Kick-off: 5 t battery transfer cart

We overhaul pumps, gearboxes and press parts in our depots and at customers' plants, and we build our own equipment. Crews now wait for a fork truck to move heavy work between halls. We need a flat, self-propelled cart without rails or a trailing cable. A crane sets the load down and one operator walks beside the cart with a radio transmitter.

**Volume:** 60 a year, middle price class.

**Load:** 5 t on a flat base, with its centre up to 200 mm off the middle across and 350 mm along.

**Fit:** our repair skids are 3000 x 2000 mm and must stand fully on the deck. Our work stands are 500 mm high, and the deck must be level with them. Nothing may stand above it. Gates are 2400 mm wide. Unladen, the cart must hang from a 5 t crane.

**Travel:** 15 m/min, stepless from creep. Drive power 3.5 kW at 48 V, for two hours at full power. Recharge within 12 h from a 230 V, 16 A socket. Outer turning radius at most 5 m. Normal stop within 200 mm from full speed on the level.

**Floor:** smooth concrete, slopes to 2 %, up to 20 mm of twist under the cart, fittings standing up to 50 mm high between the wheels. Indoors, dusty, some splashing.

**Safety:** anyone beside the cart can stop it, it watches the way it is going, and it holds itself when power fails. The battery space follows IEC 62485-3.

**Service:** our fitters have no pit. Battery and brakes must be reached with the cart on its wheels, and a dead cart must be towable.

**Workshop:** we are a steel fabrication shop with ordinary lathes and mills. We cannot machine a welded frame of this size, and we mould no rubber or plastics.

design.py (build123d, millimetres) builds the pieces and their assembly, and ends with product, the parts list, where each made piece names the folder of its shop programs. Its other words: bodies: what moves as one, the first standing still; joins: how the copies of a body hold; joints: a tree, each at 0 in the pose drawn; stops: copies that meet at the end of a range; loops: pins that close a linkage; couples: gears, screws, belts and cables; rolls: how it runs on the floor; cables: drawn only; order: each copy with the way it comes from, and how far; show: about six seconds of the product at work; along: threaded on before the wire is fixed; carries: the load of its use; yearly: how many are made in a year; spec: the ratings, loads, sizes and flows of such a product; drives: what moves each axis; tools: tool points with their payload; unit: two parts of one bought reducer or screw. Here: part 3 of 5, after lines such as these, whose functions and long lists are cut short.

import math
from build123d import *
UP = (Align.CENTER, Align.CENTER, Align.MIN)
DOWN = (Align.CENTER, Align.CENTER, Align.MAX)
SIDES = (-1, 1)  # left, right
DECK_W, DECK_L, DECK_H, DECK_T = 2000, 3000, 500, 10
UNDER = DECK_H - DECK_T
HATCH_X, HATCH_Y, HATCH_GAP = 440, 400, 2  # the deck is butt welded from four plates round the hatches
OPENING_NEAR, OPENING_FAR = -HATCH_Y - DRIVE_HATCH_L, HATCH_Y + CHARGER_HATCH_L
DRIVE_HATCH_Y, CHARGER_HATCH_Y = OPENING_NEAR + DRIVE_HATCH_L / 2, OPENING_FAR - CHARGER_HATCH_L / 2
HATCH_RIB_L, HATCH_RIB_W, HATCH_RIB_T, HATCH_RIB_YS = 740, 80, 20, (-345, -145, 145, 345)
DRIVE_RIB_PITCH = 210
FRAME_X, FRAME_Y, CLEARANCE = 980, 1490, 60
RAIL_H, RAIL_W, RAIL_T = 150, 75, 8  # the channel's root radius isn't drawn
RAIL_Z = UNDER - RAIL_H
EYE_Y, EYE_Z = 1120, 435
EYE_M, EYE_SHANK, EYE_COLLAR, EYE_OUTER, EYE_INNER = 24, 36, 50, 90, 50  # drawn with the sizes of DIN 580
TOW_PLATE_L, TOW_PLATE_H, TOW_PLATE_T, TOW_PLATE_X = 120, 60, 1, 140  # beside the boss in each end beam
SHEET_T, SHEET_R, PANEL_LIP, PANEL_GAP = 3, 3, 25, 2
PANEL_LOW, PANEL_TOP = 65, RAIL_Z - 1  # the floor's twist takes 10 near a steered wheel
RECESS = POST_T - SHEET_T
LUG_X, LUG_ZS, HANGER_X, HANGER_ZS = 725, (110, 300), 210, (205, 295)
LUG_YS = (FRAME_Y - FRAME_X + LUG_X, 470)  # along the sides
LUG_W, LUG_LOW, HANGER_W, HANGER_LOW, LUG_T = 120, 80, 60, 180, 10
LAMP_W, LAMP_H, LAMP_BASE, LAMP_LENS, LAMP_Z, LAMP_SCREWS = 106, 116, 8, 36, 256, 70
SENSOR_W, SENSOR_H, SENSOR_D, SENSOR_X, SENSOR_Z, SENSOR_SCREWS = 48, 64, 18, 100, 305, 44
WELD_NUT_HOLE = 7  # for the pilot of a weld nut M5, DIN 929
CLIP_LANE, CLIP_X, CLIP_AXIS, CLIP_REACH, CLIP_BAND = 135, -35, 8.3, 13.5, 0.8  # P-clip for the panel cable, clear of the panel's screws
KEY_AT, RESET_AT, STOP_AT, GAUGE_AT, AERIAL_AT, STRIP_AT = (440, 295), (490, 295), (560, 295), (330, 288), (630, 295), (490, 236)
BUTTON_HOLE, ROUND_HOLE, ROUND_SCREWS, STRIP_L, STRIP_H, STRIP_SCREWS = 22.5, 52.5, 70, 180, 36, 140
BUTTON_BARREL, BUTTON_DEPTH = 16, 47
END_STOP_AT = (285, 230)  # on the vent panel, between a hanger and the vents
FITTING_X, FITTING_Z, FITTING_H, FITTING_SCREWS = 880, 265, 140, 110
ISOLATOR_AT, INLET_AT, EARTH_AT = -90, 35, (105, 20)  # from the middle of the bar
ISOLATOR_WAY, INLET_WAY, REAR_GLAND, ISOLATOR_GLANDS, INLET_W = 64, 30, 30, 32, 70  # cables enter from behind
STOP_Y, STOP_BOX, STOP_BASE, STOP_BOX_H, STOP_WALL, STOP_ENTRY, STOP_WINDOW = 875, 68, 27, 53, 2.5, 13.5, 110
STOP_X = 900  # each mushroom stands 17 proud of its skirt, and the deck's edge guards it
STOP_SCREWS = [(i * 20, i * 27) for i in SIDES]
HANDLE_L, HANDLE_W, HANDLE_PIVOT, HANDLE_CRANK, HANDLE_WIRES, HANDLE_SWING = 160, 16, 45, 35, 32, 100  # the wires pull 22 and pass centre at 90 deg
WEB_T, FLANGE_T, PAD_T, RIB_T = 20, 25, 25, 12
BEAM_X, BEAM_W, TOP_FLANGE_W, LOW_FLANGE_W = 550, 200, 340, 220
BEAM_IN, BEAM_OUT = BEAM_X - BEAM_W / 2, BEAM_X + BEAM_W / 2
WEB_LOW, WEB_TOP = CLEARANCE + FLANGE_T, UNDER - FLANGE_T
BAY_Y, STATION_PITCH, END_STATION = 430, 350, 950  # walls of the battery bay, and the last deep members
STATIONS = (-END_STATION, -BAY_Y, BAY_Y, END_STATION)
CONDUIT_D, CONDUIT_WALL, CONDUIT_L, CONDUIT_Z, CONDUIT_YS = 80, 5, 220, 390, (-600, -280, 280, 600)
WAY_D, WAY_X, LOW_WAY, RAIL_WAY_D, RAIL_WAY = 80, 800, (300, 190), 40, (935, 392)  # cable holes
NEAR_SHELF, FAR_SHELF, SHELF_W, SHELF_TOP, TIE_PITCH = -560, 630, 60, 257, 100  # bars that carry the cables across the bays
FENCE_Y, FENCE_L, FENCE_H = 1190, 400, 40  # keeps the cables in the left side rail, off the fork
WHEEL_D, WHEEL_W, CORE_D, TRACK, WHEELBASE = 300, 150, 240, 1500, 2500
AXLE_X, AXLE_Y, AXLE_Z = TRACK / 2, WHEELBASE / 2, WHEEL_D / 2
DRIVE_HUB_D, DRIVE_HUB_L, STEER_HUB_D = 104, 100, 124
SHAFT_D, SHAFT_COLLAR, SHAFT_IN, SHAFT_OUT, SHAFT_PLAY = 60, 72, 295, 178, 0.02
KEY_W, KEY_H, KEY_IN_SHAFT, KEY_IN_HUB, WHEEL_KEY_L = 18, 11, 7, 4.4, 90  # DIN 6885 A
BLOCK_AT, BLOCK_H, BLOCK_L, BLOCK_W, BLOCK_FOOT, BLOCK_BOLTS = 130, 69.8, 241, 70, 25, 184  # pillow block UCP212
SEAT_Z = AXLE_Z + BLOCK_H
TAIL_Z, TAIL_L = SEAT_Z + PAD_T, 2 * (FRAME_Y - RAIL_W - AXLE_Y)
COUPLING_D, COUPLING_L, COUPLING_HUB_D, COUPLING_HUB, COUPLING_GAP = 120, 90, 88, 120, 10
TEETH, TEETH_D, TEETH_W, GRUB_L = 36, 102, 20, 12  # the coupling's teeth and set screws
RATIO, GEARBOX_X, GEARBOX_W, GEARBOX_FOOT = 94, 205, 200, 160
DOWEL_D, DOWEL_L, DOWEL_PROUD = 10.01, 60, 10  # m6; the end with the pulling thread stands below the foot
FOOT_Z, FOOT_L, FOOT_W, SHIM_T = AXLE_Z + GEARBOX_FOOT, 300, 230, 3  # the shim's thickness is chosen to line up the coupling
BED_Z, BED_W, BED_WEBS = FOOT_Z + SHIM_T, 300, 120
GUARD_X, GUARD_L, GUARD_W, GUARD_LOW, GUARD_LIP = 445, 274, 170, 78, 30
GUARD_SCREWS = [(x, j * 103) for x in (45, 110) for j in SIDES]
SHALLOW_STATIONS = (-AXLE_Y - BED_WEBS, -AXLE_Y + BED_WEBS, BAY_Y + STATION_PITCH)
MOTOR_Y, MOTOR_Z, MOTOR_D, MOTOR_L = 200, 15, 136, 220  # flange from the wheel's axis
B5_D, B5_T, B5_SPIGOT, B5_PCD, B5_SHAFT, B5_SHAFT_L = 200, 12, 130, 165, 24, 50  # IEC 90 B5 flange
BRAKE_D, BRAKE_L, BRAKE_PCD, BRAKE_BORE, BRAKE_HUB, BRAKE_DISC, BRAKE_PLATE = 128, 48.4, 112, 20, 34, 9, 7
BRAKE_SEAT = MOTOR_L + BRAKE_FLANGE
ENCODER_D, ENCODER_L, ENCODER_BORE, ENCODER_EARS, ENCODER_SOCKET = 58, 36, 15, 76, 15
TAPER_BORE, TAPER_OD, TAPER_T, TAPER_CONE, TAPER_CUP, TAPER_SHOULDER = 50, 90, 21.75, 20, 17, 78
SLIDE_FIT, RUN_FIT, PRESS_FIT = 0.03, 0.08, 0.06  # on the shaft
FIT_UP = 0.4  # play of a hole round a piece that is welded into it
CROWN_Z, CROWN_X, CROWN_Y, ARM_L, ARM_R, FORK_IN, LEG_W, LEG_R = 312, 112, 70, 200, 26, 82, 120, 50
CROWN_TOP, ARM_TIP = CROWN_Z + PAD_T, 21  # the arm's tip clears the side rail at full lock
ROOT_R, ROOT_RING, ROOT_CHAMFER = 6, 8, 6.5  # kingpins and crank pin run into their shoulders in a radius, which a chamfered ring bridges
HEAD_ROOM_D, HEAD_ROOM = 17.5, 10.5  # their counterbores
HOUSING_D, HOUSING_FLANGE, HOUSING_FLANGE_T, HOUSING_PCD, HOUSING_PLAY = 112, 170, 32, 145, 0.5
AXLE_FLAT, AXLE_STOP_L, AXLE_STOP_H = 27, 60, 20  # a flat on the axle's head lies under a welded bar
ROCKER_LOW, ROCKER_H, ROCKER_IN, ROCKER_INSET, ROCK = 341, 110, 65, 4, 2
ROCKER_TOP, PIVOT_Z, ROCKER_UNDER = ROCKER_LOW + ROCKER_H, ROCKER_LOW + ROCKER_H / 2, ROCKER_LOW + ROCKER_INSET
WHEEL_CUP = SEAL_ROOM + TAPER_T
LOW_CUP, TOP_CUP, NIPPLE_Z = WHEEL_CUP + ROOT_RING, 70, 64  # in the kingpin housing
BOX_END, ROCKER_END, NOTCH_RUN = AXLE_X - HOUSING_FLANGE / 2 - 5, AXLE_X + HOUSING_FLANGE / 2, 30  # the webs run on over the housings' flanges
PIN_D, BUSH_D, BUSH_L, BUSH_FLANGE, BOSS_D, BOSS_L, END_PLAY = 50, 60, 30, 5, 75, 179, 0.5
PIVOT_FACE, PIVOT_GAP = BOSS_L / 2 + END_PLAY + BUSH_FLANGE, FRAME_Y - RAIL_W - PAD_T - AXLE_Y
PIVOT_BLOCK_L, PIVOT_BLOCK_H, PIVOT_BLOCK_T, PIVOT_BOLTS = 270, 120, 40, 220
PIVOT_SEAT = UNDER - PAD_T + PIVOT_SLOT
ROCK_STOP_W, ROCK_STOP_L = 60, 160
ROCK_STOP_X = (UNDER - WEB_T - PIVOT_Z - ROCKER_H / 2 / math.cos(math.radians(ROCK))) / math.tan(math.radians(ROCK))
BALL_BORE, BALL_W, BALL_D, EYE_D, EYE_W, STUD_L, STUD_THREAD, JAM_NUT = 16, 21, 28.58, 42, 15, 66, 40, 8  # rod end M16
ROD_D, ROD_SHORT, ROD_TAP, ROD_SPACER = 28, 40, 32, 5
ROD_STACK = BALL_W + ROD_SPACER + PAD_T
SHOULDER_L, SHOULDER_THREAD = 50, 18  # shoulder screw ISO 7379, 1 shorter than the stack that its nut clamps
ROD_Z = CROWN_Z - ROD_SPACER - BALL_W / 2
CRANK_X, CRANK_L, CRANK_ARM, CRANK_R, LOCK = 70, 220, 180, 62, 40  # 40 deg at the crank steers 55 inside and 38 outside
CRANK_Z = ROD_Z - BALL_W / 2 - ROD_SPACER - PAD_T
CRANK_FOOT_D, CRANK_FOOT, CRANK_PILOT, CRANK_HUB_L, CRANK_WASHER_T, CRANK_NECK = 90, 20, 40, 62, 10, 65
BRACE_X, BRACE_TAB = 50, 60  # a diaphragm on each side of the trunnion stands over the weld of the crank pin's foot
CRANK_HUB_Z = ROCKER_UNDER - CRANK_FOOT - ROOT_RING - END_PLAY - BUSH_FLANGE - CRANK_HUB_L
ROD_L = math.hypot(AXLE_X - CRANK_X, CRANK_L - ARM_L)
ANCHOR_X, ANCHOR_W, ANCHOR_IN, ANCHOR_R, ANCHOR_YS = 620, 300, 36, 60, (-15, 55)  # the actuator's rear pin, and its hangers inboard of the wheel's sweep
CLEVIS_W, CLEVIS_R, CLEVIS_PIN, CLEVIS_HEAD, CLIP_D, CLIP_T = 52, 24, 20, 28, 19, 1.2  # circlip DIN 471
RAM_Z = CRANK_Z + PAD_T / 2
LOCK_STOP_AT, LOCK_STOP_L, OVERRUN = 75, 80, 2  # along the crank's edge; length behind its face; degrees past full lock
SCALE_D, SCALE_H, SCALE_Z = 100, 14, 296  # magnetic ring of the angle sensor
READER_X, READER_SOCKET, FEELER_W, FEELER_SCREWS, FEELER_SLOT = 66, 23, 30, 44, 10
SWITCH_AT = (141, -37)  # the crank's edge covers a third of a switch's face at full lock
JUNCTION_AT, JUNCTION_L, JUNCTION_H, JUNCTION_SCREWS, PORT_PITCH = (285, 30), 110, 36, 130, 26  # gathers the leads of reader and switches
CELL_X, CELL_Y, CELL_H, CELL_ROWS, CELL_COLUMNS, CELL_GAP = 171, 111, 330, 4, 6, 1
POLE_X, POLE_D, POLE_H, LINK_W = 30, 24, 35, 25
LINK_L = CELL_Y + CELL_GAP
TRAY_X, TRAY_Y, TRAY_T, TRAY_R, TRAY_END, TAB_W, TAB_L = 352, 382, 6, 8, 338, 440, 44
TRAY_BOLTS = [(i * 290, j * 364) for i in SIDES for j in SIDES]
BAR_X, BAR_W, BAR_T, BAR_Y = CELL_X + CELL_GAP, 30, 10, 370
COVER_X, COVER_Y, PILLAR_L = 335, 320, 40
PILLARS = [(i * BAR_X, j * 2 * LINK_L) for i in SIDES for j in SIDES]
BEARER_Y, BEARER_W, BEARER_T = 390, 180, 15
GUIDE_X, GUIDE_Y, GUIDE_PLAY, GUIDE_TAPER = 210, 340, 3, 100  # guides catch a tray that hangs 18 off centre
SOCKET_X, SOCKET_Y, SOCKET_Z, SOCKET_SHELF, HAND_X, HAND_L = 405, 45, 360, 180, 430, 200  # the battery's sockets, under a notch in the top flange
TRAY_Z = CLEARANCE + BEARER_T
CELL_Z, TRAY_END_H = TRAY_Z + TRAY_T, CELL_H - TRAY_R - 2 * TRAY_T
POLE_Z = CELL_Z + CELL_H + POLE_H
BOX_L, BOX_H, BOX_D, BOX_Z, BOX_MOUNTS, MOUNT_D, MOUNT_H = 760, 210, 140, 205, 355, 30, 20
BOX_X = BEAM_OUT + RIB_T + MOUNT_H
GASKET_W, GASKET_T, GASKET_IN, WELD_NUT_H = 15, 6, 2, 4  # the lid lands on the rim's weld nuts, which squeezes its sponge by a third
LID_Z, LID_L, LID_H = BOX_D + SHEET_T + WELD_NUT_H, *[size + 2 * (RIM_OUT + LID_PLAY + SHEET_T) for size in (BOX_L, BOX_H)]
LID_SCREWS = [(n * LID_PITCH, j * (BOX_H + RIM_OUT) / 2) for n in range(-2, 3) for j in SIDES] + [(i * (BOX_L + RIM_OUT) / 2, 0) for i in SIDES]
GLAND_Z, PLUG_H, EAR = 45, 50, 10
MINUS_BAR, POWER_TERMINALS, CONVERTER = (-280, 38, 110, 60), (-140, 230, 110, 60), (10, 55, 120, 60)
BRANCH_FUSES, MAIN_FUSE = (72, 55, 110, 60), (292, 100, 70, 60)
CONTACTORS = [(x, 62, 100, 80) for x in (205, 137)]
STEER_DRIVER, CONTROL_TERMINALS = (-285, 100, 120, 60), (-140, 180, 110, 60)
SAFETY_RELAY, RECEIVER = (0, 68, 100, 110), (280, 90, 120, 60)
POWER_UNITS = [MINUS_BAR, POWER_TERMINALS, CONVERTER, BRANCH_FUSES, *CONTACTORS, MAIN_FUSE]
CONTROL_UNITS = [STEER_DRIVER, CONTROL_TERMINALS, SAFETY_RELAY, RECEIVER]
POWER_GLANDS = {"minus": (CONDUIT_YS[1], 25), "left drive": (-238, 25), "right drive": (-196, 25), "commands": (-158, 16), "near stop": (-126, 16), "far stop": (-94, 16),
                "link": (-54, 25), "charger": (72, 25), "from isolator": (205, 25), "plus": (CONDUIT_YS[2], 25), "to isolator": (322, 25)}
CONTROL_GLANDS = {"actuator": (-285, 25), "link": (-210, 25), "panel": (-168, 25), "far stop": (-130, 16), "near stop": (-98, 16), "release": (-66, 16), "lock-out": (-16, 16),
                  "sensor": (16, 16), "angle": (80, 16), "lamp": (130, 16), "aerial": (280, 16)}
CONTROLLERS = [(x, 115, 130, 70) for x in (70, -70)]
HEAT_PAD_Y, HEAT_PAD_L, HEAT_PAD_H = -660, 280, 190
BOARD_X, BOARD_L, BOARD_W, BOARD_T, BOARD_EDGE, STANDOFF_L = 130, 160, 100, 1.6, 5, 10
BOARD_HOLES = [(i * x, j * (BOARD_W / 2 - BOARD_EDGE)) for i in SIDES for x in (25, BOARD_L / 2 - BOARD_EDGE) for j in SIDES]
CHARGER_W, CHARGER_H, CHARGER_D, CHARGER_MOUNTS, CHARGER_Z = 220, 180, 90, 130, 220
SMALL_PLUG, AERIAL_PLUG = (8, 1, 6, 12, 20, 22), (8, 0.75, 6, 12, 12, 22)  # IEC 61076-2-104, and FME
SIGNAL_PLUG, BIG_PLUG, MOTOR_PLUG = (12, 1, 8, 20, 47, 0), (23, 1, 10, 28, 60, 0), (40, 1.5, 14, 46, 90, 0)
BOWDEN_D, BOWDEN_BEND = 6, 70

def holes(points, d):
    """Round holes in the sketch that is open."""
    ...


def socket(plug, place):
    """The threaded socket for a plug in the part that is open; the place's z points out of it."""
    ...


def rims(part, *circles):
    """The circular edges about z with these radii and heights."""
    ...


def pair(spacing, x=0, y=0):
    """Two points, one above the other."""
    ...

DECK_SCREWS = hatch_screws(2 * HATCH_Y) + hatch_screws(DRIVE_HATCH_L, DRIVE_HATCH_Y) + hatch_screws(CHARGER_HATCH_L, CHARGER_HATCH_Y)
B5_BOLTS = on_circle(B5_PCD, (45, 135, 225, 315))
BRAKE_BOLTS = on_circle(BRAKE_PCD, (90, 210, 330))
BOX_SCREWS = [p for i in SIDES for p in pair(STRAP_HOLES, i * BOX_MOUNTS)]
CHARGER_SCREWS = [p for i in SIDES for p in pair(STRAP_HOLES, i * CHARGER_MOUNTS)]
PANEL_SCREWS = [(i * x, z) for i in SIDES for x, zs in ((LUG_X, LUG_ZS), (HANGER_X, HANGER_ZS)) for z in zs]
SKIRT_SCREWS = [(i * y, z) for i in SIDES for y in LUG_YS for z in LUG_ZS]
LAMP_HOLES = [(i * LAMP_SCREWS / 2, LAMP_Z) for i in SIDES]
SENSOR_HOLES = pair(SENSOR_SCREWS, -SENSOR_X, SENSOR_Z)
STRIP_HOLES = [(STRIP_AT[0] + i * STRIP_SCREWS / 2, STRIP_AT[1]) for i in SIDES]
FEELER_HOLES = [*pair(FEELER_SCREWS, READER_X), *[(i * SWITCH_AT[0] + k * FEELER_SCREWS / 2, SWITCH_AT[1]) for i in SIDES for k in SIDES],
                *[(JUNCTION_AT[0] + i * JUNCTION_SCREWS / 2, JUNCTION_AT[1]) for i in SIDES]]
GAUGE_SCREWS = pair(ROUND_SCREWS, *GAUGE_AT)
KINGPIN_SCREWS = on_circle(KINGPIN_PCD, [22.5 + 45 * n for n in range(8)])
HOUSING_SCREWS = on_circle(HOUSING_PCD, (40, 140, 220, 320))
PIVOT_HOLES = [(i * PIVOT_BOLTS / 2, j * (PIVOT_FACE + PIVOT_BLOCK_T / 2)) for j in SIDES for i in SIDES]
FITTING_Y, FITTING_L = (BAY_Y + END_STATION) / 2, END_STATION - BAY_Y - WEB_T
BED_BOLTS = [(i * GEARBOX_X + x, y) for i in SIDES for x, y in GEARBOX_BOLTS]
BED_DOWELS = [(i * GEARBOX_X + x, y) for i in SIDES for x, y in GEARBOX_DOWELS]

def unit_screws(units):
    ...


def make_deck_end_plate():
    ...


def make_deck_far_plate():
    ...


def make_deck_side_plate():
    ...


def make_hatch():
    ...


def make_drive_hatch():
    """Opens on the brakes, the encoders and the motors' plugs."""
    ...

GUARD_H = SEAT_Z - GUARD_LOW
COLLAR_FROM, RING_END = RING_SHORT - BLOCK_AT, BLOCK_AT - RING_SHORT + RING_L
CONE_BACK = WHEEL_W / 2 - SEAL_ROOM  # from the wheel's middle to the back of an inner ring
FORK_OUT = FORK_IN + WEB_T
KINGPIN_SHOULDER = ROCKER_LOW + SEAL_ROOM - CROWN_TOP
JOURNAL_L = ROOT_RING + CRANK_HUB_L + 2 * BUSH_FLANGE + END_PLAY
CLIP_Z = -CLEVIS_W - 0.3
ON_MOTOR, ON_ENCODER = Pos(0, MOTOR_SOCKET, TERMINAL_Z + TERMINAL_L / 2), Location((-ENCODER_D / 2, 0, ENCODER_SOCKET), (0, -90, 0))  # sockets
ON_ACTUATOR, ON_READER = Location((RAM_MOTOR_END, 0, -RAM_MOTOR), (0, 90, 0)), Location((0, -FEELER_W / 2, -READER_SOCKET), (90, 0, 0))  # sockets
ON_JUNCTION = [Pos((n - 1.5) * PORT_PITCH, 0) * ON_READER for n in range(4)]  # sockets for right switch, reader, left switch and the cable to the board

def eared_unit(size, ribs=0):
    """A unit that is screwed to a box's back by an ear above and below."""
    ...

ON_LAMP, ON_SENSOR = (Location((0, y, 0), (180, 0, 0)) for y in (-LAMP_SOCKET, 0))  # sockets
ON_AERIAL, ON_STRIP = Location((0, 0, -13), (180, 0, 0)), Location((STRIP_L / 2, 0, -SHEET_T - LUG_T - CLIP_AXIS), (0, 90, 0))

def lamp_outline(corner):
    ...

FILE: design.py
def make_lamp_base():
    with BuildPart() as base:
        extrude(lamp_outline(4), amount=LAMP_BASE)
        with Locations(*[(i * LAMP_SCREWS / 2, 0) for i in SIDES]):
            Cylinder(5 / 2, LAMP_BASE - 1, align=UP, mode=Mode.SUBTRACT)
        socket(SMALL_PLUG, ON_LAMP)
    return base.part


def make_lamp_lens():
    top = LAMP_BASE + LAMP_LENS
    with BuildPart() as lens:
        extrude(Pos(0, 0, LAMP_BASE) * lamp_outline(20), amount=LAMP_LENS)
        fillet(lens.edges().group_by(Axis.Z)[-1], 16)
        with Locations(*[Location((x, 0, top + 1), (90, 0, 0)) for x in (-24, 0, 24)]):
            Cylinder(2.5, LAMP_H, mode=Mode.SUBTRACT)  # flutes
    return lens.part


def make_sensor_case():
    with BuildPart() as case:
        with BuildSketch():
            RectangleRounded(SENSOR_W, SENSOR_H, 3)
        extrude(amount=SENSOR_D)
        with Locations((0, 2, SENSOR_D)):
            Box(SENSOR_W - 24, SENSOR_H - 22, 3, align=DOWN, mode=Mode.SUBTRACT)
        with Locations(*pair(SENSOR_SCREWS)):
            Cylinder(5 / 2, 8, align=UP, mode=Mode.SUBTRACT)
        socket(SMALL_PLUG, ON_SENSOR)
    return case.part


def make_sensor_window():
    with BuildPart() as window:
        with Locations((0, 2, SENSOR_D)):
            Box(SENSOR_W - 24, SENSOR_H - 22, 3, align=DOWN)
    return window.part


def button_body():
    """Collar on z = 0 and threaded barrel of a 22 mm operator."""
    with BuildPart() as body:
        Cylinder(29.5 / 2, 11, align=UP)
        chamfer(rims(body, (29.5 / 2, 11)), 1.5)
        Cylinder(22 / 2, BUTTON_BARREL, align=DOWN)
        with Locations((9, 0, -BUTTON_BARREL)):  # flat that clocks the contact block
            Box(4, 22, 4, align=(Align.MIN, Align.CENTER, Align.MIN), mode=Mode.SUBTRACT)
    return body.part


def make_stop_button():
    with BuildPart() as button:
        add(button_body())
        Cylinder(18 / 2, 20, align=UP)
        with Locations((0, 0, 20)):
            Cylinder(40 / 2, 19, align=UP)
        fillet(rims(button, (40 / 2, 39)), 9)
    return button.part


def stop_shell(low, high, floor):
    """Half of a stop station's box, hollow but for a wall at this height."""
    with BuildPart() as shell:
        with BuildSketch(Plane.XY.offset(low)):
            RectangleRounded(STOP_BOX, STOP_BOX, 5)
        extrude(amount=high - low)
        with BuildSketch(Plane.XY.offset(floor)):
            RectangleRounded(STOP_BOX - 2 * STOP_WALL, STOP_BOX - 2 * STOP_WALL, 3)
        extrude(amount=STOP_BASE - floor, mode=Mode.SUBTRACT)
    return shell.part


def make_stop_box():
    """With the cable's gland on the side toward +y, and a second one toward +x, which is plugged on all but the left near stop."""
    with BuildPart() as box:
        add(stop_shell(0, STOP_BASE, STOP_WALL))
        with Locations(*STOP_SCREWS):
            Hole(4.5 / 2)
        with Locations(Location((0, STOP_BOX / 2, STOP_ENTRY), (-90, 0, 0))):
            Cylinder(20 / 2, 20, align=UP)
            Cylinder(7 / 2, 2 * 20, mode=Mode.SUBTRACT)
        with Locations(Location((STOP_BOX / 2, 0, STOP_ENTRY), (0, 90, 0))):
            Cylinder(20 / 2, 20, align=UP)
    return box.part


def make_stop_box_lid():
    with BuildPart() as lid:
        add(stop_shell(STOP_BASE, STOP_BOX_H, STOP_BOX_H - STOP_WALL))
        fillet(lid.edges().group_by(Axis.Z)[-1], 2)
        Hole(22 / 2)
    return lid.part


def make_key_switch():
    with BuildPart() as switch:
        add(button_body())
        Box(2, 8, 24, align=UP)
        with BuildSketch(Plane.YZ):
            with Locations((0, 32)):
                RectangleRounded(24, 20, 7)
        extrude(amount=1, both=True)
    return switch.part


def make_reset_button():
    with BuildPart() as button:
        add(button_body())
        Cylinder(22 / 2, 14, align=UP)
    return button.part


def make_contact_block():
    with BuildPart() as block:
        with BuildSketch(Plane.XY.offset(4 - BUTTON_BARREL)):
            RectangleRounded(30, 38, 2)
        extrude(amount=BUTTON_BARREL - 4 - BUTTON_DEPTH)
        Cylinder(22 / 2, BUTTON_BARREL, align=DOWN, mode=Mode.SUBTRACT)
        with Locations((9, 0, -BUTTON_BARREL)):
            Box(4, 22, 4, align=(Align.MIN, Align.CENTER, Align.MIN))
    return block.part


def make_battery_gauge():
    """Goes through the panel from the front, on an oval flange."""
    with BuildPart() as gauge:
        with BuildSketch():
            SlotCenterToCenter(ROUND_SCREWS, 18, rotation=90)
            Circle(ROUND_HOLE / 2 + 3)
            holes(pair(ROUND_SCREWS), 5.5)
        extrude(amount=4)
        Cylinder(ROUND_HOLE / 2, 8, align=UP)
        fillet(rims(gauge, (ROUND_HOLE / 2, 8)), 2)
        Cylinder(52 / 2, BUTTON_DEPTH, align=DOWN)
    return gauge.part


def enclosure(wide, glands):
    """A closed box on a fitting bar, with its cables' glands at the back."""
    with BuildPart() as box:
        add(eared_unit((0, wide, FITTING_SCREWS - 2 * EAR, 60)))
        with Locations(*[(x, 0) for x in glands]):
            Cylinder(24 / 2, REAR_GLAND, align=DOWN)
    return box.part


def make_charge_inlet():
    with BuildPart() as inlet:
        add(enclosure(INLET_W, [0]))
        Cylinder(ROUND_HOLE / 2, 82, align=UP)  # spring lid
        fillet(rims(inlet, (ROUND_HOLE / 2, 82)), 2)
    return inlet.part


def make_isolator():
    with BuildPart() as switch:
        add(enclosure(90, [i * ISOLATOR_GLANDS / 2 for i in SIDES]))
        Cylinder(50 / 2, 68, align=UP)
        Box(14, 46, 88, align=UP)  # handle
    return switch.part


def make_handle_base():
    """Two cheeks with the handle's pivot and its two stops; the Bowden cables abut on the foot, which holds the contact."""
    with BuildPart() as base:
        with BuildSketch():
            RectangleRounded(INLET_W, FITTING_SCREWS + 2 * EAR, 4)
            holes(pair(FITTING_SCREWS), 5.5)
            holes(pair(HANDLE_WIRES), BOWDEN_D + 2)
        extrude(amount=SHEET_T)
        with BuildSketch(Plane.XZ):
            Rectangle(2 * 27, HANDLE_PIVOT, align=(Align.CENTER, Align.MIN))
            with Locations((0, HANDLE_PIVOT)):
                Circle(27)
        extrude(amount=9.5, both=True)
        with Locations((0, 0, 20)):
            Box(INLET_W, 11, 2 * HANDLE_PIVOT, align=UP, mode=Mode.SUBTRACT)
        with BuildSketch(Plane.XZ):
            with Locations((0, HANDLE_PIVOT)):
                Circle(8 / 2)
                with Locations((20, -HANDLE_W / 2 - 3), Rot(0, 0, HANDLE_SWING) * Pos(20, HANDLE_W / 2 + 3)):
                    Circle(3)
        extrude(amount=9.5, both=True)
    return base.part


def make_release_handle():
    """Lies along the bar, and swings out through the window."""
    with BuildPart() as handle:
        with BuildSketch(Plane.XZ):
            with Locations((HANDLE_L / 2, HANDLE_PIVOT)):
                SlotCenterToCenter(HANDLE_L, HANDLE_W)
            holes([(0, HANDLE_PIVOT)], 8.1)
        extrude(amount=5, both=True)
        with Locations(Location((HANDLE_CRANK, 0, HANDLE_PIVOT), (90, 0, 0))):
            Cylinder(6 / 2, HANDLE_WIRES + 8)  # takes both wires
    return handle.part


def make_terminal_strip():
    with BuildPart() as strip:
        with Locations((0, 0, -SHEET_T)):
            Box(STRIP_L, STRIP_H, 42, align=DOWN)
            with Locations(*[(i * STRIP_SCREWS / 2, 0) for i in SIDES]):
                Cylinder(5 / 2, 11, align=DOWN, mode=Mode.SUBTRACT)
        socket(BIG_PLUG, ON_STRIP)
    return strip.part


def make_aerial():
    with BuildPart() as puck:
        Cylinder(46 / 2, 16, align=UP)
        fillet(rims(puck, (46 / 2, 16)), 8)
        Cylinder(12 / 2, 13, align=DOWN)
        socket(AERIAL_PLUG, ON_AERIAL)
    return puck.part


def make_standoff(d, flats, length, stud, depth):
    with BuildPart() as standoff:
        with BuildSketch():
            RegularPolygon(flats / 2, 6, major_radius=False)
        extrude(amount=length)
        Cylinder(d / 2, stud, align=DOWN)
        with Locations((0, 0, length)):
            Cylinder(d / 2, depth, align=DOWN, mode=Mode.SUBTRACT)
    return standoff.part


def make_cable_clip():
    """The cable runs along y above x = 0; the screw is at +x."""
    with BuildPart() as clip:
        with BuildSketch():
            Rectangle(CLIP_REACH, 12, align=(Align.MIN, Align.CENTER))
            with Locations((CLIP_REACH, 0)):
                Circle(12 / 2)
            holes([(CLIP_REACH, 0)], 5.3)
        extrude(amount=2 * CLIP_BAND)
        with Locations(Location((0, 0, CLIP_AXIS), (90, 0, 0))):
            Cylinder(CLIP_AXIS - 0.1, 14.4)
            Hole(12 / 2)
    return clip.part


def make_ring_terminal():
    """The wire leaves along +x."""
    with BuildPart() as terminal:
        with BuildSketch():
            Circle(9.5 / 2)
            Rectangle(10, 3.4, align=(Align.MIN, Align.CENTER))
            holes([(0, 0)], 5.3)
        extrude(amount=CLIP_BAND)
        with Locations(Location((7.3, 0, 2.5), (0, 90, 0))):
            Cylinder(4.9 / 2, 10.5, align=UP)
    return terminal.part


# ---------------------------------------------------------------- bought: fasteners


def make_eye_bolt():
    wire = (EYE_OUTER - EYE_INNER) / 2
    with BuildPart() as bolt:
        Cylinder(EYE_M / 2, EYE_SHANK, align=DOWN)
        chamfer(rims(bolt, (EYE_M / 2, -EYE_SHANK)), 1.8)
        Cylinder(EYE_COLLAR / 2, 8, align=UP)
        with Locations((0, 0, 8)):
            Cone(EYE_COLLAR / 2 - 0.5, 5.6, 10, align=UP)
        with Locations(Location((0, 0, EYE_OUTER / 2 + 0.5), (90, 0, 0))):
            Torus((EYE_OUTER - wire) / 2, wire / 2)
    return bolt.part


def make_hex_bolt(d, length):
    flats, head = {8: (13, 5.3), 12: (18, 7.5), 16: (24, 10), 20: (30, 12.5)}[d]  # ISO 4017
    with BuildPart() as bolt:
        Cylinder(d / 2, length, align=DOWN)
        chamfer(rims(bolt, (d / 2, -length)), 0.6)
        with BuildSketch():
            RegularPolygon(flats / 2, 6, major_radius=False)
        extrude(amount=head)
    return bolt.part


def make_cap_screw(d, length):
    head, key = {3: (5.5, 2.5), 4: (7, 3), 5: (8.5, 4), 6: (10, 5), 8: (13, 6), 10: (16, 8), 12: (18, 10)}[d]  # ISO 4762
    with BuildPart() as screw:
        Cylinder(d / 2, length, align=DOWN)
        Cylinder(head / 2, d, align=UP)
        chamfer(rims(screw, (d / 2, -length), (head / 2, d)), d / 12)
        with BuildSketch(Plane.XY.offset(d)):
            RegularPolygon(key / 2, 6, major_radius=False)
        extrude(amount=-0.55 * d, mode=Mode.SUBTRACT)
    return screw.part


def make_button_screw(d, length):
    head, high, key = {5: (9.5, 2.75, 3), 10: (17.5, 5.5, 6)}[d]  # ISO 7380
    with BuildPart() as screw:
        with BuildSketch(Plane.XZ):
            with BuildLine():
                Polyline((0.2 * head + 0.3, high), (0, high), (0, -length), (d / 2 - 0.6, -length), (d / 2, 0.6 - length), (d / 2, 0), (head / 2, 0), (head / 2, 0.15 * high))
                RadiusArc((head / 2, 0.15 * high), (0.2 * head + 0.3, high), -0.6 * head)
            make_face()
        revolve(axis=Axis.Z)
        with BuildSketch(Plane.XY.offset(high)):
            RegularPolygon(key / 2, 6, major_radius=False)
        extrude(amount=-0.55 * high, mode=Mode.SUBTRACT)
    return screw.part


def make_sunk_screw():
    with BuildPart() as screw:  # ISO 10642 M10 x 25
        Cylinder(10 / 2, 25, align=DOWN)
        Cone(10 / 2, 22.4 / 2, 6.2, align=DOWN)
        with BuildSketch():
            RegularPolygon(6 / 2, 6, major_radius=False)
        extrude(amount=-4, mode=Mode.SUBTRACT)
    return screw.part


def make_set_screw(d, length):
    with BuildPart() as screw:  # ISO 4026
        Cylinder(d / 2, length, align=DOWN)
        chamfer(rims(screw, (d / 2, -length)), 0.06 * d)
        with BuildSketch():
            RegularPolygon(d / 4, 6, major_radius=False)
        extrude(amount=-d / 2, mode=Mode.SUBTRACT)
    return screw.part


def make_thin_nut(d, flats, high):
    with BuildPart() as nut:
        with BuildSketch():
            RegularPolygon(flats / 2, 6, major_radius=False)
            holes([(0, 0)], d)
        extrude(amount=high)
    return nut.part


def make_washer(bore, outer, thick):
    with BuildPart() as washer:  # ISO 7089
        Cylinder(outer / 2, thick, align=UP)
        Hole(bore / 2)
    return washer.part


def make_insert_nut(d, flats, high):
    with BuildPart() as nut:  # ISO 7040
        add(make_thin_nut(d, flats, high))
        Cylinder(0.47 * flats, high + 0.3 * d, align=UP)
        Hole(d / 2)
    return nut.part


def make_weld_nut():
    with BuildPart() as nut:  # DIN 929 M5
        add(make_thin_nut(5, 10, WELD_NUT_H))
        Cylinder((WELD_NUT_HOLE - 0.1) / 2, 0.7, align=DOWN)
        Hole(5 / 2)
    return nut.part


def make_weld_stud():
    with BuildPart() as stud:  # ISO 13918 PT M5 x 16
        Cylinder(6.5 / 2, 1, align=UP)
        Cylinder(5 / 2, 16, align=UP)
    return stud.part


def make_shoulder_screw():
    """The head's underside is on z = 0."""
    with BuildPart() as screw:  # ISO 7379, M12
        Cylinder(24 / 2, 10, align=UP)
        Cylinder((BALL_BORE - SLIDE_FIT) / 2, SHOULDER_L, align=DOWN)
        Cylinder(12 / 2, SHOULDER_L + SHOULDER_THREAD, align=DOWN)
        chamfer(rims(screw, (24 / 2, 10), ((BALL_BORE - SLIDE_FIT) / 2, -SHOULDER_L), (12 / 2, -SHOULDER_L - SHOULDER_THREAD)), 0.5)
        with BuildSketch(Plane.XY.offset(10)):
            RegularPolygon(8 / 2, 6, major_radius=False)
        extrude(amount=-6.6, mode=Mode.SUBTRACT)
    return screw.part


def make_dowel():
    with BuildPart() as dowel:  # ISO 8735
        Cylinder(DOWEL_D / 2, DOWEL_L, align=UP)
        chamfer(dowel.edges().filter_by(GeomType.CIRCLE), 1)
        Cylinder(6 / 2, 10, align=UP, mode=Mode.SUBTRACT)  # pulling thread
    return dowel.part

# ---------------------------------------------------------------- places

HALF, FLIP, OVER = Rot(0, 0, 180), Rot(180, 0, 0), Rot(0, 180, 0)
ACROSS, ALONG, UPWARD, DOWNWARD = (1, 0, 0), (0, 1, 0), (0, 0, 1), (0, 0, -1)


def at(origin, z_dir, x_dir=None):
    return Plane(origin=origin, x_dir=x_dir, z_dir=z_dir).location


def upright(origin, z_dir):
    """A place whose y points up."""
    return at(origin, z_dir, Vector(UPWARD).cross(Vector(z_dir)))


def lengthwise(x, thick=WEB_T, y=0):
    return upright((x - thick / 2, y, 0), ACROSS)


def crosswise(y, thick=WEB_T, x=0, z=0):
    return upright((x, y + thick / 2, z), (0, -1, 0))


def both(*places):
    """Left then right, or near then far."""
    return [turn * place for turn in (HALF, Location()) for place in places]


def spread(places, points, z=0):
    return [place * Pos(x, y, z) for place in places for x, y in points]


def outside(panel, points):
    """Places on a panel's outer face, with z pointing out."""
    return [panel * Pos(x, z) * OVER for x, z in points]


def tie_rod_place(s):
    inner, outer = Vector(s * CRANK_X, AXLE_Y - CRANK_L, ROD_Z), Vector(s * AXLE_X, AXLE_Y - ARM_L, ROD_Z)
    return upright((inner + outer) / 2, (outer - inner).normalized())


def lock_stop_place(s):
    edge = Vector(s * (CRANK_X + ARM_R - CRANK_R), -CRANK_L).normalized()
    face = Vector(s * CRANK_R, 0) + edge * (LOCK_STOP_AT - s * WEB_T / 2)
    return Pos(0, AXLE_Y, ROCKER_UNDER) * Rot(0, 0, s * (LOCK + OVERRUN)) * upright(face, edge * s)


END_BEAMS = both(upright((0, FRAME_Y, RAIL_Z + RAIL_H / 2), (0, -1, 0)))
SIDE_RAILS = both(upright((FRAME_X, 0, RAIL_Z + RAIL_H / 2), (-1, 0, 0)))
ENDS = NEAR, FAR = both(upright((0, FRAME_Y - RECESS, 0), (0, -1, 0)))
SKIRTS = both(upright((FRAME_X - RECESS, 0, 0), (-1, 0, 0)))
CROSS_STATIONS = (*SHALLOW_STATIONS, *STATIONS[1:])
RIB_YS = (*HATCH_RIB_YS, *[DRIVE_HATCH_Y + n * DRIVE_RIB_PITCH for n in (-1, 0, 1)], CHARGER_HATCH_Y)

DRIVES = [at((s * AXLE_X, -AXLE_Y, AXLE_Z), (s, 0, 0), UPWARD) for s in SIDES]
BLOCKS = [at((s * (AXLE_X + i * BLOCK_AT), -AXLE_Y, SEAT_Z), DOWNWARD, (0, -s * i, 0)) for s in SIDES for i in SIDES]
HUBS = [drive * hub for drive in DRIVES for hub in (Pos(0, 0, -SHAFT_IN) * FLIP, Pos(0, 0, -SHAFT_IN - COUPLING_GAP))]
GUARDS = [at((s * GUARD_X, -AXLE_Y, GUARD_LOW), UPWARD, (0, -s, 0)) for s in SIDES]
MOTORS = [upright((s * GEARBOX_X, MOTOR_Y - AXLE_Y, AXLE_Z + MOTOR_Z), ALONG) for s in SIDES]
BRAKES = [motor * Pos(0, 0, BRAKE_SEAT) for motor in MOTORS]
ENCODERS = [brake * Pos(0, 0, BRAKE_L) for brake in BRAKES]

PIVOT, CRANK = Pos(0, AXLE_Y, PIVOT_Z), Pos(0, AXLE_Y, 0)
PIVOT_BLOCKS = [PIVOT * upright((0, j * (PIVOT_FACE + PIVOT_BLOCK_T), 0), (0, -j, 0)) for j in SIDES]
FORKS = [Pos(s * AXLE_X, AXLE_Y, 0) for s in SIDES]
HOUSINGS = [fork * Pos(0, 0, ROCKER_LOW) * turn for fork, turn in zip(FORKS, (HALF, Location()))]
KINGPIN_BEARINGS = [housing * seat for housing in HOUSINGS for seat in (Pos(0, 0, LOW_CUP) * FLIP, Pos(0, 0, TOP_CUP))]
AXLES = [fork * at((0, 0, AXLE_Z), (-1, 0, 0), UPWARD) for fork in FORKS]
WHEEL_FACES = [axle * turn for axle in AXLES for turn in (FLIP, Location())]
WHEEL_BEARINGS = spread(WHEEL_FACES, [(0, 0)], WHEEL_W / 2 - WHEEL_CUP)
RODS = [tie_rod_place(s) for s in SIDES]
ROD_ENDS = [rod * turn * Pos(0, 0, ROD_L / 2) for rod in RODS for turn in (OVER, Location())]
ROD_SEATS = [seat for s in SIDES for seat in (Pos(s * CRANK_X, AXLE_Y - CRANK_L, CRANK_Z + PAD_T), Pos(s * AXLE_X, AXLE_Y - ARM_L, CROWN_Z) * FLIP)]
ROD_HEADS = [Pos(seat.position.X, seat.position.Y, top) for seat, top in zip(ROD_SEATS, 2 * (CRANK_Z + ROD_STACK, CROWN_TOP))]
RAM_PINS = [Pos(x, AXLE_Y + CRANK_ARM, RAM_Z) for x in (-ANCHOR_X, 0)]
CLEVIS_PINS = [pin * Pos(0, 0, -CLEVIS_W / 2) * FLIP for pin in RAM_PINS]  # heads down, so that they are drawn in the standing cart
READER, JUNCTION = (CRANK * Pos(x, y, ROCKER_UNDER) for x, y in ((READER_X, 0), JUNCTION_AT))
WASHER_Z = ROCKER_UNDER - CRANK_FOOT - JOURNAL_L - CRANK_WASHER_T

CELL_XS = [(k - (CELL_ROWS - 1) / 2) * (CELL_X + CELL_GAP) for k in range(CELL_ROWS)]
CELL_YS = [(k - (CELL_COLUMNS - 1) / 2) * (CELL_Y + CELL_GAP) for k in range(CELL_COLUMNS)]
END_POLE, COVER_Z = CELL_XS[-1] + POLE_X, CELL_Z + CELL_H + BAR_T + PILLAR_L

BOXES = CONTROL, POWER = both(upright((BOX_X, 0, BOX_Z), ACROSS))
CHARGER = upright((0, BAY_Y + WEB_T / 2 + RIB_T + MOUNT_H, CHARGER_Z), ALONG)
MOUNTS = spread(BOXES, BOX_SCREWS, -MOUNT_H) + spread([CHARGER], CHARGER_SCREWS, -MOUNT_H)
GLANDS, SMALL_GLANDS = ([box * at((x, BOX_H / 2, GLAND_Z), ALONG, ACROSS) for box, glands in zip(BOXES, (CONTROL_GLANDS, POWER_GLANDS)) for x, d in glands.values() if d == size]
                        for size in (25, 16))
SOCKETS = [at((SOCKET_X, j * SOCKET_Y, SOCKET_Z), UPWARD, (0, j, 0)) for j in SIDES]
HEAT_PAD = upright((BEAM_OUT + RIB_T, HEAT_PAD_Y, BOX_Z), ACROSS)
BOARD = CONTROL * Pos(BOARD_X, 0, SHEET_T + STANDOFF_L)
LAMPS = [place for end in ENDS for place in outside(end, [(0, LAMP_Z)])]
SENSORS = [place for end in ENDS for place in outside(end, [(-SENSOR_X, SENSOR_Z)])]
BUTTONS = outside(FAR, [KEY_AT, RESET_AT, STOP_AT]) + outside(NEAR, [END_STOP_AT])
(GAUGE,), (STRIP,), (AERIAL,) = (outside(FAR, [point]) for point in (GAUGE_AT, STRIP_AT, AERIAL_AT))
CLIP_LUG = FAR * Pos(LUG_X, 0, SHEET_T)
CLIP = CLIP_LUG * Pos(CLIP_X, CLIP_LANE, LUG_T) * Rot(0, 0, 90)
BARS = both(upright((FITTING_X, FITTING_Y, FITTING_Z), ACROSS))  # left near, right far
STOPS = both(*[upright((STOP_X, -j * STOP_Y, FITTING_Z), ACROSS) * HALF for j in SIDES])  # left near, left far, right far, right near; glands down
HANDLE, ISOLATOR = spread(BARS, [(ISOLATOR_AT, 0)])
INLET, EARTH_STUD = spread(BARS[1:], [(INLET_AT, 0), EARTH_AT])
EARTH = EARTH_STUD * Pos(0, 0, 1 + 4.7) * Rot(0, 0, -90)
UNIT_SCREWS = spread([CONTROL], unit_screws(CONTROL_UNITS)) + spread([POWER], unit_screws(POWER_UNITS))
BEHIND = Pos(0, 0, -SHEET_T) * FLIP  # a lock nut behind a sheet
MOTOR_PLUGS = [motor * ON_MOTOR for motor in MOTORS]
PORTS = [JUNCTION * port for port in ON_JUNCTION]
SIGNAL_PLUGS = [*[encoder * ON_ENCODER for encoder in ENCODERS], READER * ON_READER, *PORTS]
LAMP_PLUGS = [lamp * ON_LAMP * Rot(0, 0, 90) for lamp in LAMPS]
SENSOR_PLUGS = [sensor * ON_SENSOR * Rot(0, 0, turn) for sensor, turn in zip(SENSORS, (90, 180))]
ACTUATOR_PLUG, PANEL_PLUG, COAX_PLUG = RAM_PINS[0] * ON_ACTUATOR, STRIP * ON_STRIP, AERIAL * ON_AERIAL * Rot(0, 0, 90)

PLACES = {
    "Deck end plate": [Pos(0, OPENING_NEAR, UNDER) * HALF],
    "Deck far plate": [Pos(0, OPENING_FAR, UNDER)],
    "Deck side plate": [Pos(0, (OPENING_NEAR + OPENING_FAR) / 2, 0) * place for place in both(Pos(HATCH_X, 0, UNDER))],
    "Hatch": [Pos(0, 0, UNDER)],
    "Drive hatch": [Pos(0, DRIVE_HATCH_Y, UNDER)],
    "Charger hatch": [Pos(0, CHARGER_HATCH_Y, UNDER)],
    "Hatch rib": [Pos(0, y, UNDER - HATCH_RIB_T) for y in RIB_YS],
    "Hatch screw": spread([Location()], DECK_SCREWS, DECK_H),
    "End beam": END_BEAMS,
    "Side rail": SIDE_RAILS,
    "Eye boss": spread(SIDE_RAILS, [(i * EYE_Y, EYE_Z - RAIL_Z - RAIL_H / 2) for i in SIDES], RAIL_T) + spread(END_BEAMS, [(0, EYE_Z - RAIL_Z - RAIL_H / 2)], RAIL_T),
    "Towing plate": spread(END_BEAMS, [(TOW_PLATE_X, EYE_Z - RAIL_Z - RAIL_H / 2)], -TOW_PLATE_T),
    "Lifting eye": [at((s * FRAME_X, i * EYE_Y, EYE_Z), (s, 0, 0), UPWARD) for s in SIDES for i in SIDES],
    "Corner post": both(upright((FRAME_X, -FRAME_Y, PANEL_LOW), (-1, 0, 0)), upright((FRAME_X, FRAME_Y, PANEL_LOW), (0, -1, 0))),
    "Panel lug": spread([NEAR], [(i * LUG_X, 0) for i in SIDES], SHEET_T) + spread(SKIRTS, [(i * y, 0) for i in SIDES for y in LUG_YS], SHEET_T) + [FAR * Pos(-LUG_X, 0, SHEET_T)],
    "Clip lug": [CLIP_LUG],
    "Cable fence": [upright((RAIL_W - FRAME_X, FENCE_Y, RAIL_Z + RAIL_T), (-1, 0, 0))],
    "Cable shelf": [Pos(0, y, SHELF_TOP - RAIL_T) for y in (NEAR_SHELF, FAR_SHELF)],
    "Cable clip": [CLIP],
    "Clip screw": [CLIP * Pos(CLIP_REACH, 0, 2 * CLIP_BAND)],
    "Panel hanger": spread(ENDS, [(i * HANGER_X, 0) for i in SIDES], SHEET_T),
    "Top flange": [Pos(-BEAM_X, 0, UNDER) * OVER, Pos(BEAM_X, 0, WEB_TOP)],
    "Beam web": [lengthwise(s * x) for s in SIDES for x in (BEAM_IN + WEB_T / 2, BEAM_OUT - WEB_T / 2)],
    "Bottom flange": [Pos(s * BEAM_X, 0, CLEARANCE) for s in SIDES],
    "Tail plate": [Pos(-BEAM_X, -AXLE_Y, TAIL_Z) * OVER, Pos(BEAM_X, -AXLE_Y, SEAT_Z)],
    "Diaphragm": [crosswise(y, x=s * BEAM_X) for s in SIDES for y in (0, *STATIONS)],
    "Conduit": [at((s * BEAM_X, y, CONDUIT_Z), ACROSS) for s in SIDES for y in CONDUIT_YS],
    "Bulkhead": [crosswise(y) for y in STATIONS[1:]],
    "Cross web": [crosswise(y) for y in SHALLOW_STATIONS],
    "Cross flange": [Pos(0, y, WEB_TOP) for y in CROSS_STATIONS],
    "Outrigger": [HALF * crosswise(-y) for y in STATIONS] + [crosswise(y) for y in STATIONS],
    "Wheel cheek": [lengthwise(s * (AXLE_X + BLOCK_AT)) for s in SIDES],
    "Bearing pad": [Pos(s * (AXLE_X + BLOCK_AT), -AXLE_Y, SEAT_Z) for s in SIDES],
    "Gearbox bed": [Pos(0, -AXLE_Y, BED_Z)],
    "Pivot plate": [crosswise(AXLE_Y + j * (PIVOT_GAP + PAD_T / 2), PAD_T) for j in SIDES],
    "Pivot pad": [Pos(0, AXLE_Y, UNDER) * FLIP],
    "Rock stop": [Pos(s * (ROCK_STOP_X - ROCK_STOP_W / 2), AXLE_Y, UNDER - WEB_T) for s in SIDES],
    "Tray bearer": both(Pos(0, BEARER_Y, CLEARANCE)),
    "End guide": both(*[lengthwise(i * GUIDE_X, LUG_T) for i in SIDES]),
    "Side guide": both(*[crosswise(j * GUIDE_Y, LUG_T) for j in SIDES]),
    "Socket shelf": [Pos(0, 0, SOCKET_Z - TRAY_T)],
    "Heat pad": [HEAT_PAD * Pos(0, 0, -RIB_T)],
    "Mount strap": spread(BOXES, [(i * BOX_MOUNTS, 0) for i in SIDES], -MOUNT_H - RIB_T) + spread([CHARGER], [(i * CHARGER_MOUNTS, 0) for i in SIDES], -MOUNT_H - RIB_T),
    "Conduit bush": [at((s * BEAM_X + i * CONDUIT_L / 2, y, CONDUIT_Z), (i, 0, 0)) for i in SIDES for s in SIDES for y in CONDUIT_YS],
    "Web grommet": [crosswise(y, x=s * WAY_X, z=CONDUIT_Z) for s in SIDES for y in STATIONS[1:3]] + [crosswise(y, z=PIVOT_Z) for y in (*SHALLOW_STATIONS, END_STATION)]
    + [crosswise(END_STATION, x=-LOW_WAY[0], z=LOW_WAY[1])],
    "Rail grommet": [crosswise(END_STATION, x=-RAIL_WAY[0], z=RAIL_WAY[1])],
    # fittings behind the skirts
    "Fitting bar": spread(BARS, [(0, 0)], -LUG_T),
    "Stop bracket": spread(STOPS, [(0, 0)], -LUG_T),
    "Stop box": STOPS,
    "Stop box screw": spread(STOPS, STOP_SCREWS, STOP_WALL),
    "Stop box lid": STOPS,
    "Stop button": spread(STOPS, [(0, 0)], STOP_BOX_H),
    "Stop contacts": spread(STOPS, [(0, 0)], STOP_BOX_H),
    "Isolator": [ISOLATOR],
    "Charge inlet": [INLET],
    "Handle base": [HANDLE],
    "Release handle": [HANDLE],
    "Frame screw": spread([HANDLE, ISOLATOR, INLET], pair(FITTING_SCREWS), SHEET_T) + spread([HEAT_PAD], unit_screws(CONTROLLERS), SHEET_T),
    "Earth stud": [EARTH_STUD],
    "Earth stud nut": [EARTH_STUD * Pos(0, 0, 1)],
    "Earth terminal": [EARTH],
    "Earth nut": [EARTH * Pos(0, 0, CLIP_BAND)],
    # panels
    "Vent panel": [NEAR],
    "Control panel": [FAR],
    "Side skirt": SKIRTS,
    "Panel screw": [place for panel in ENDS for place in outside(panel, PANEL_SCREWS)] + [place for skirt in SKIRTS for place in outside(skirt, SKIRT_SCREWS)],
    "Lamp base": LAMPS,
    "Lamp lens": LAMPS,
    "Obstacle sensor": SENSORS,
    "Sensor window": SENSORS,
    "Lamp and sensor screw": spread(ENDS, LAMP_HOLES + SENSOR_HOLES, SHEET_T),
    "Lamp and sensor plug": LAMP_PLUGS + SENSOR_PLUGS,
    "Key switch": BUTTONS[:1],
    "Reset button": BUTTONS[1:2],
    "Panel stop button": BUTTONS[2:],
    "Button nut": [button * BEHIND for button in BUTTONS],
    "Key contacts": BUTTONS[:1],
    "Reset contacts": BUTTONS[1:2],
    "Panel stop contacts": BUTTONS[2:],
    "Battery gauge": [GAUGE],
    "Terminal strip": [STRIP],
    "Panel plug": [PANEL_PLUG],
    "Fitting screw": spread([GAUGE], pair(ROUND_SCREWS), 4) + outside(FAR, STRIP_HOLES),
    "Panel weld nut": spread([FAR], GAUGE_SCREWS, SHEET_T),
    "Aerial": [AERIAL],
    "Aerial nut": [AERIAL * BEHIND],
    "Aerial plug": [COAX_PLUG],
    # traction
    "Drive wheel core": DRIVES,
    "Tread": DRIVES + AXLES,
    "Tyre band": DRIVES + AXLES,
    "Drive shaft": DRIVES,
    "Wheel key": [drive * at((SHAFT_D / 2 - KEY_IN_SHAFT, 0, 0), ACROSS, UPWARD) for drive in DRIVES],
    "Wheel sleeve": spread(DRIVES, [(0, 0)], DRIVE_HUB_L / 2),
    "Pillow block": BLOCKS,
    "Pillow block outer ring": BLOCKS,
    "Pillow block inner ring": BLOCKS,
    "Block washer": spread(BLOCKS, [(i * BLOCK_BOLTS / 2, 0) for i in SIDES], BLOCK_FOOT),
    "Block bolt": spread(BLOCKS, [(i * BLOCK_BOLTS / 2, 0) for i in SIDES], BLOCK_FOOT + 3),
    "Shaft circlip": [drive * turn * Pos(0, 0, RING_END + 0.05) for drive in DRIVES for turn in (FLIP, Location())],
    "Coupling hub": HUBS,
    "Coupling key": [hub * at((SHAFT_D / 2 - KEY_IN_SHAFT, 0, -COUPLING_HUB / 2), ACROSS, UPWARD) for hub in HUBS],
    "Coupling set screw": [hub * at((-(SHAFT_D - SHAFT_PLAY) / 2 - GRUB_L, 0, -COUPLING_HUB / 2), (-1, 0, 0)) for hub in HUBS],
    "Coupling sleeve": spread(DRIVES, [(0, 0)], -SHAFT_IN - COUPLING_GAP / 2),
    "Gearbox": [Pos(s * GEARBOX_X, -AXLE_Y, AXLE_Z) for s in SIDES],
    "Gearbox output": spread(DRIVES, [(0, 0)], GEARBOX_X - AXLE_X),
    "Gearbox input": MOTORS,
    "Gearbox shim": [Pos(s * GEARBOX_X, -AXLE_Y, FOOT_Z) for s in SIDES],
    "Gearbox bolt": [Pos(x, y - AXLE_Y, FOOT_Z - PAD_T) * FLIP for x, y in BED_BOLTS],
    "Coupling guard": GUARDS,
    "Guard end": [guard * crosswise(GUARD_L / 2 - SHEET_T / 2, SHEET_T) for guard in GUARDS],
    "Guard screw": [place * FLIP for place in spread(GUARDS, [(y, x) for x, y in GUARD_SCREWS], GUARD_H - SHEET_T)],
    "Gearbox dowel": [Pos(x, y - AXLE_Y, FOOT_Z - PAD_T - DOWEL_PROUD) for x, y in BED_DOWELS],
    "Motor stator": MOTORS,
    "Motor rotor": MOTORS,
    "Motor screw": spread(MOTORS, B5_BOLTS, B5_T),
    "Motor plug": MOTOR_PLUGS,
    "Brake": BRAKES,
    "Brake flange": BRAKES,
    "Brake disc": BRAKES,
    "Release lever": BRAKES,
    "Brake screw": spread(BRAKES, BRAKE_BOLTS, BRAKE_L),
    "Encoder": ENCODERS,
    "Encoder hub": ENCODERS,
    "Encoder screw": spread(ENCODERS, pair(ENCODER_EARS), 2),
    "Signal plug": SIGNAL_PLUGS,
    # rocking beam
    "Rocker web": [crosswise(AXLE_Y + j * (ROCKER_IN + WEB_T / 2), z=PIVOT_Z) for j in SIDES],
    "Rocker low flange": [CRANK * Pos(0, 0, ROCKER_UNDER)],
    "Rocker top flange": [CRANK * Pos(0, 0, ROCKER_TOP - ROCKER_INSET - RIB_T)],
    "Rocker end": [CRANK * Pos(0, 0, PIVOT_Z) * lengthwise(s * (BOX_END - RIB_T / 2), RIB_T) for s in SIDES],
    "Rocker diaphragm": [PIVOT * lengthwise(i * BRACE_X) for i in SIDES],
    "Housing seat": [housing * Pos(0, 0, HOUSING_FLANGE_T + WEB_T) * FLIP for housing in HOUSINGS],
    "Kingpin housing": HOUSINGS,
    "Housing screw": spread(HOUSINGS, HOUSING_SCREWS, HOUSING_FLANGE_T + WEB_T),
    "Pivot pin": [PIVOT * at((0, 0, 0), ALONG)],
    "Pivot block": PIVOT_BLOCKS,
    "Pivot bolt": [place * FLIP for place in spread([CRANK], PIVOT_HOLES, PIVOT_SEAT - PIVOT_BLOCK_H)],
    "Bush": spread(PIVOT_BLOCKS, [(0, 0)], PIVOT_BLOCK_T) + [CRANK * Pos(0, 0, CRANK_HUB_Z) * FLIP, CRANK * Pos(0, 0, CRANK_HUB_Z + CRANK_HUB_L)],
    "Crank pin": [CRANK * Pos(0, 0, ROCKER_UNDER)],
    "Anchor lug": [RAM_PINS[0] * Pos(0, 0, -PAD_T / 2)],
    "Anchor hanger": [crosswise(AXLE_Y + y - WEB_T / 2, x=ANCHOR_IN + ANCHOR_W / 2 - ANCHOR_X, z=ROCKER_UNDER) for y in ANCHOR_YS],
    "Lock stop": [lock_stop_place(s) for s in SIDES],
    "Kingpin cup": KINGPIN_BEARINGS,
    "Kingpin cone": KINGPIN_BEARINGS,
    "Kingpin seal": HOUSINGS,
    "Kingpin nut": spread(HOUSINGS, [(0, 0)], TOP_CUP + TAPER_T),
    "End cover": spread(HOUSINGS, [(0, 0)], ROCKER_H),
    "Grease nipple": [housing * at((HOUSING_D / 2, 0, NIPPLE_Z), ACROSS) for housing in HOUSINGS],
    # forks and steered wheels
    "Fork crown": spread(FORKS, [(0, 0)], CROWN_Z),
    "Fork leg": [fork * upright((x, 0, AXLE_Z), ACROSS) for fork in FORKS for x in (-FORK_OUT, FORK_IN)],
    "Axle stop": [fork * upright((FORK_OUT, 0, AXLE_Z + AXLE_FLAT + FIT_UP / 2 + AXLE_STOP_H / 2), ACROSS) for fork in FORKS],
    "Kingpin": spread(FORKS, [(0, 0)], CROWN_TOP),
    "Shoulder ring": [*[fork * Pos(0, 0, CROWN_TOP + KINGPIN_SHOULDER + ROOT_RING) * FLIP for fork in FORKS], CRANK * Pos(0, 0, ROCKER_UNDER - CRANK_FOOT - ROOT_RING)],
    "Kingpin screw": [place * FLIP for place in spread(FORKS, KINGPIN_SCREWS, CROWN_Z + HEAD_ROOM)],
    "Steered wheel core": AXLES,
    "Wheel cup": WHEEL_BEARINGS,
    "Wheel cone": WHEEL_BEARINGS,
    "Wheel seal": [face * Pos(0, 0, WHEEL_W / 2) * FLIP for face in WHEEL_FACES],
    "Seal collar": spread(WHEEL_FACES, [(0, 0)], CONE_BACK),
    "Bearing spacer": spread(AXLES, [(0, 0)], TAPER_CONE - CONE_BACK),
    "Wheel axle": AXLES,
    "Axle nut": spread(AXLES, [(0, 0)], FORK_OUT),
    # steering linkage
    "Bell crank": [CRANK * Pos(0, 0, CRANK_Z)],
    "Crank hub": [CRANK * Pos(0, 0, CRANK_HUB_Z)],
    "Crank washer": [CRANK * Pos(0, 0, WASHER_Z)],
    "Crank bolt": [CRANK * Pos(0, 0, WASHER_Z) * FLIP],
    "Angle ring": [CRANK * Pos(0, 0, SCALE_Z)],
    "Ring set screw": [CRANK * at((-BOSS_D / 2 - 12, 0, SCALE_Z + SCALE_H / 2), (-1, 0, 0))],
    "Angle reader": [READER],
    "Limit switch": [CRANK * Pos(i * SWITCH_AT[0], SWITCH_AT[1], ROCKER_UNDER) * Rot(0, 0, 90) for i in SIDES],
    "Junction box": [JUNCTION],
    "Feeler screw": [place * FLIP for place in spread([CRANK], FEELER_HOLES, ROCKER_UNDER - 4)],
    "Tie rod": RODS,
    "Rod end": ROD_ENDS,
    "Rod end ball": ROD_ENDS,
    "Jam nut": spread(ROD_ENDS, [(0, 0)], -ROD_SHORT),
    "Rod spacer": ROD_SEATS,
    "Rod bolt": ROD_HEADS,
    "Rod washer": [head * Pos(0, 0, -ROD_STACK) * FLIP for head in ROD_HEADS],
    "Rod nut": [head * Pos(0, 0, -ROD_STACK - 2.5) * FLIP for head in ROD_HEADS],
    "Actuator": RAM_PINS[:1],
    "Actuator rod": RAM_PINS[1:],
    "Actuator plug": [ACTUATOR_PLUG],
    "Eye bush": spread(RAM_PINS, [(0, 0)], -PAD_T / 2),
    "Clevis pin": CLEVIS_PINS,
    "Circlip": spread(CLEVIS_PINS, [(0, 0)], CLIP_Z - CLIP_T - 0.05),
    # battery
    "Battery tray": [Pos(0, 0, TRAY_Z)],
    "Tray end": both(at((0, TRAY_END, CELL_Z), ALONG, UPWARD)),
    "Tray bolt": spread([Location()], TRAY_BOLTS, CELL_Z),
    "Cell": [Pos(x, y, CELL_Z) * Rot(0, 0, 180 * (k % 2)) for k, y in enumerate(CELL_YS) for x in CELL_XS],
    "Clamp bar": [Pos(i * BAR_X, 0, CELL_Z + CELL_H) for i in SIDES],
    "Bar screw": spread([Location()], [p for i in SIDES for p in pair(2 * BAR_Y, i * BAR_X)], CELL_Z + CELL_H + BAR_T),
    "Cell link": [Pos(x + POLE_X + LINK_L / 2, y, POLE_Z) for y in CELL_YS for x in CELL_XS[:-1]]
    + [Pos(SIDES[k % 2] * END_POLE, y + LINK_L / 2, POLE_Z) * Rot(0, 0, 90) for k, y in enumerate(CELL_YS[:-1])],
    "Cable lug": [Pos(END_POLE, y, POLE_Z) for y in (CELL_YS[0], CELL_YS[-1])],
    "Pole bolt": [Pos(x + i * POLE_X, y, POLE_Z + SHEET_T) for y in CELL_YS for x in CELL_XS for i in SIDES],
    "Cover pillar": spread([Location()], PILLARS, CELL_Z + CELL_H + BAR_T),
    "Pole cover": [Pos(0, 0, COVER_Z)],
    "Cover screw": spread([Location()], PILLARS, COVER_Z + SHEET_T),
    # electrics
    "Control box": [CONTROL],
    "Power box": [POWER],
    "Box end": [box * at((i * (BOX_L / 2 - SHEET_T), 0, 0), (i, 0, 0), (0, i, 0)) for box in BOXES for i in SIDES],
    "Box rim": spread(BOXES, [(0, 0)], BOX_D),
    "Rim weld nut": spread(BOXES, LID_SCREWS, BOX_D + SHEET_T),
    "Box lid": [box * Pos(0, 0, LID_Z + SHEET_T) * FLIP for box in BOXES],
    "Lid gasket": spread(BOXES, [(0, 0)], LID_Z - GASKET_T),
    "Lid screw": spread(BOXES, LID_SCREWS, LID_Z + SHEET_T),
    "Rubber mount": MOUNTS,
    "Mount screw": spread(MOUNTS, [(0, 0)], MOUNT_H + SHEET_T),
    "Charger": [CHARGER],
    "Motor controller": spread([HEAT_PAD], [(unit[0], 0) for unit in CONTROLLERS]),
    **{name: spread([box], [(unit[0], 0) for unit in units], SHEET_T) for name, box, *units in (
        ("Minus bar", POWER, MINUS_BAR), ("Power terminals", POWER, POWER_TERMINALS), ("Converter", POWER, CONVERTER), ("Branch fuses", POWER, BRANCH_FUSES),
        ("Contactor", POWER, *CONTACTORS), ("Main fuse", POWER, MAIN_FUSE), ("Steering driver", CONTROL, STEER_DRIVER), ("Control terminals", CONTROL, CONTROL_TERMINALS),
        ("Safety relay", CONTROL, SAFETY_RELAY), ("Radio receiver", CONTROL, RECEIVER))},
    "Unit screw": spread(UNIT_SCREWS, [(0, 0)], 2 * SHEET_T),
    "Box weld nut": [place * FLIP for place in UNIT_SCREWS],
    "Cable gland": GLANDS,
    "Battery socket": SOCKETS,
    "Gland nut": [place * BEHIND for place in GLANDS] + [place * Pos(0, 0, -TRAY_T) * FLIP for place in SOCKETS],
    "Small gland": SMALL_GLANDS,
    "Small gland nut": [place * BEHIND for place in SMALL_GLANDS],
    "Battery plug": SOCKETS,
    "Control board": [BOARD],

    "Standoff": spread([BOARD], BOARD_HOLES, -STANDOFF_L),
    "Board screw": spread([BOARD], BOARD_HOLES, BOARD_T),
}


def placed(name, piece):
    return [place * piece for place in PLACES[name]]


if __name__ == "__main__":
    assembly = Compound(children=[
        *placed("Deck end plate", make_deck_end_plate()),  # Deck end plate
        *placed("Deck far plate", make_deck_far_plate()),  # Deck far plate
        *placed("Deck side plate", make_deck_side_plate()),  # Deck side plate
        *placed("Hatch", make_hatch()),  # Hatch
        *placed("Drive hatch", make_drive_hatch()),  # Drive hatch
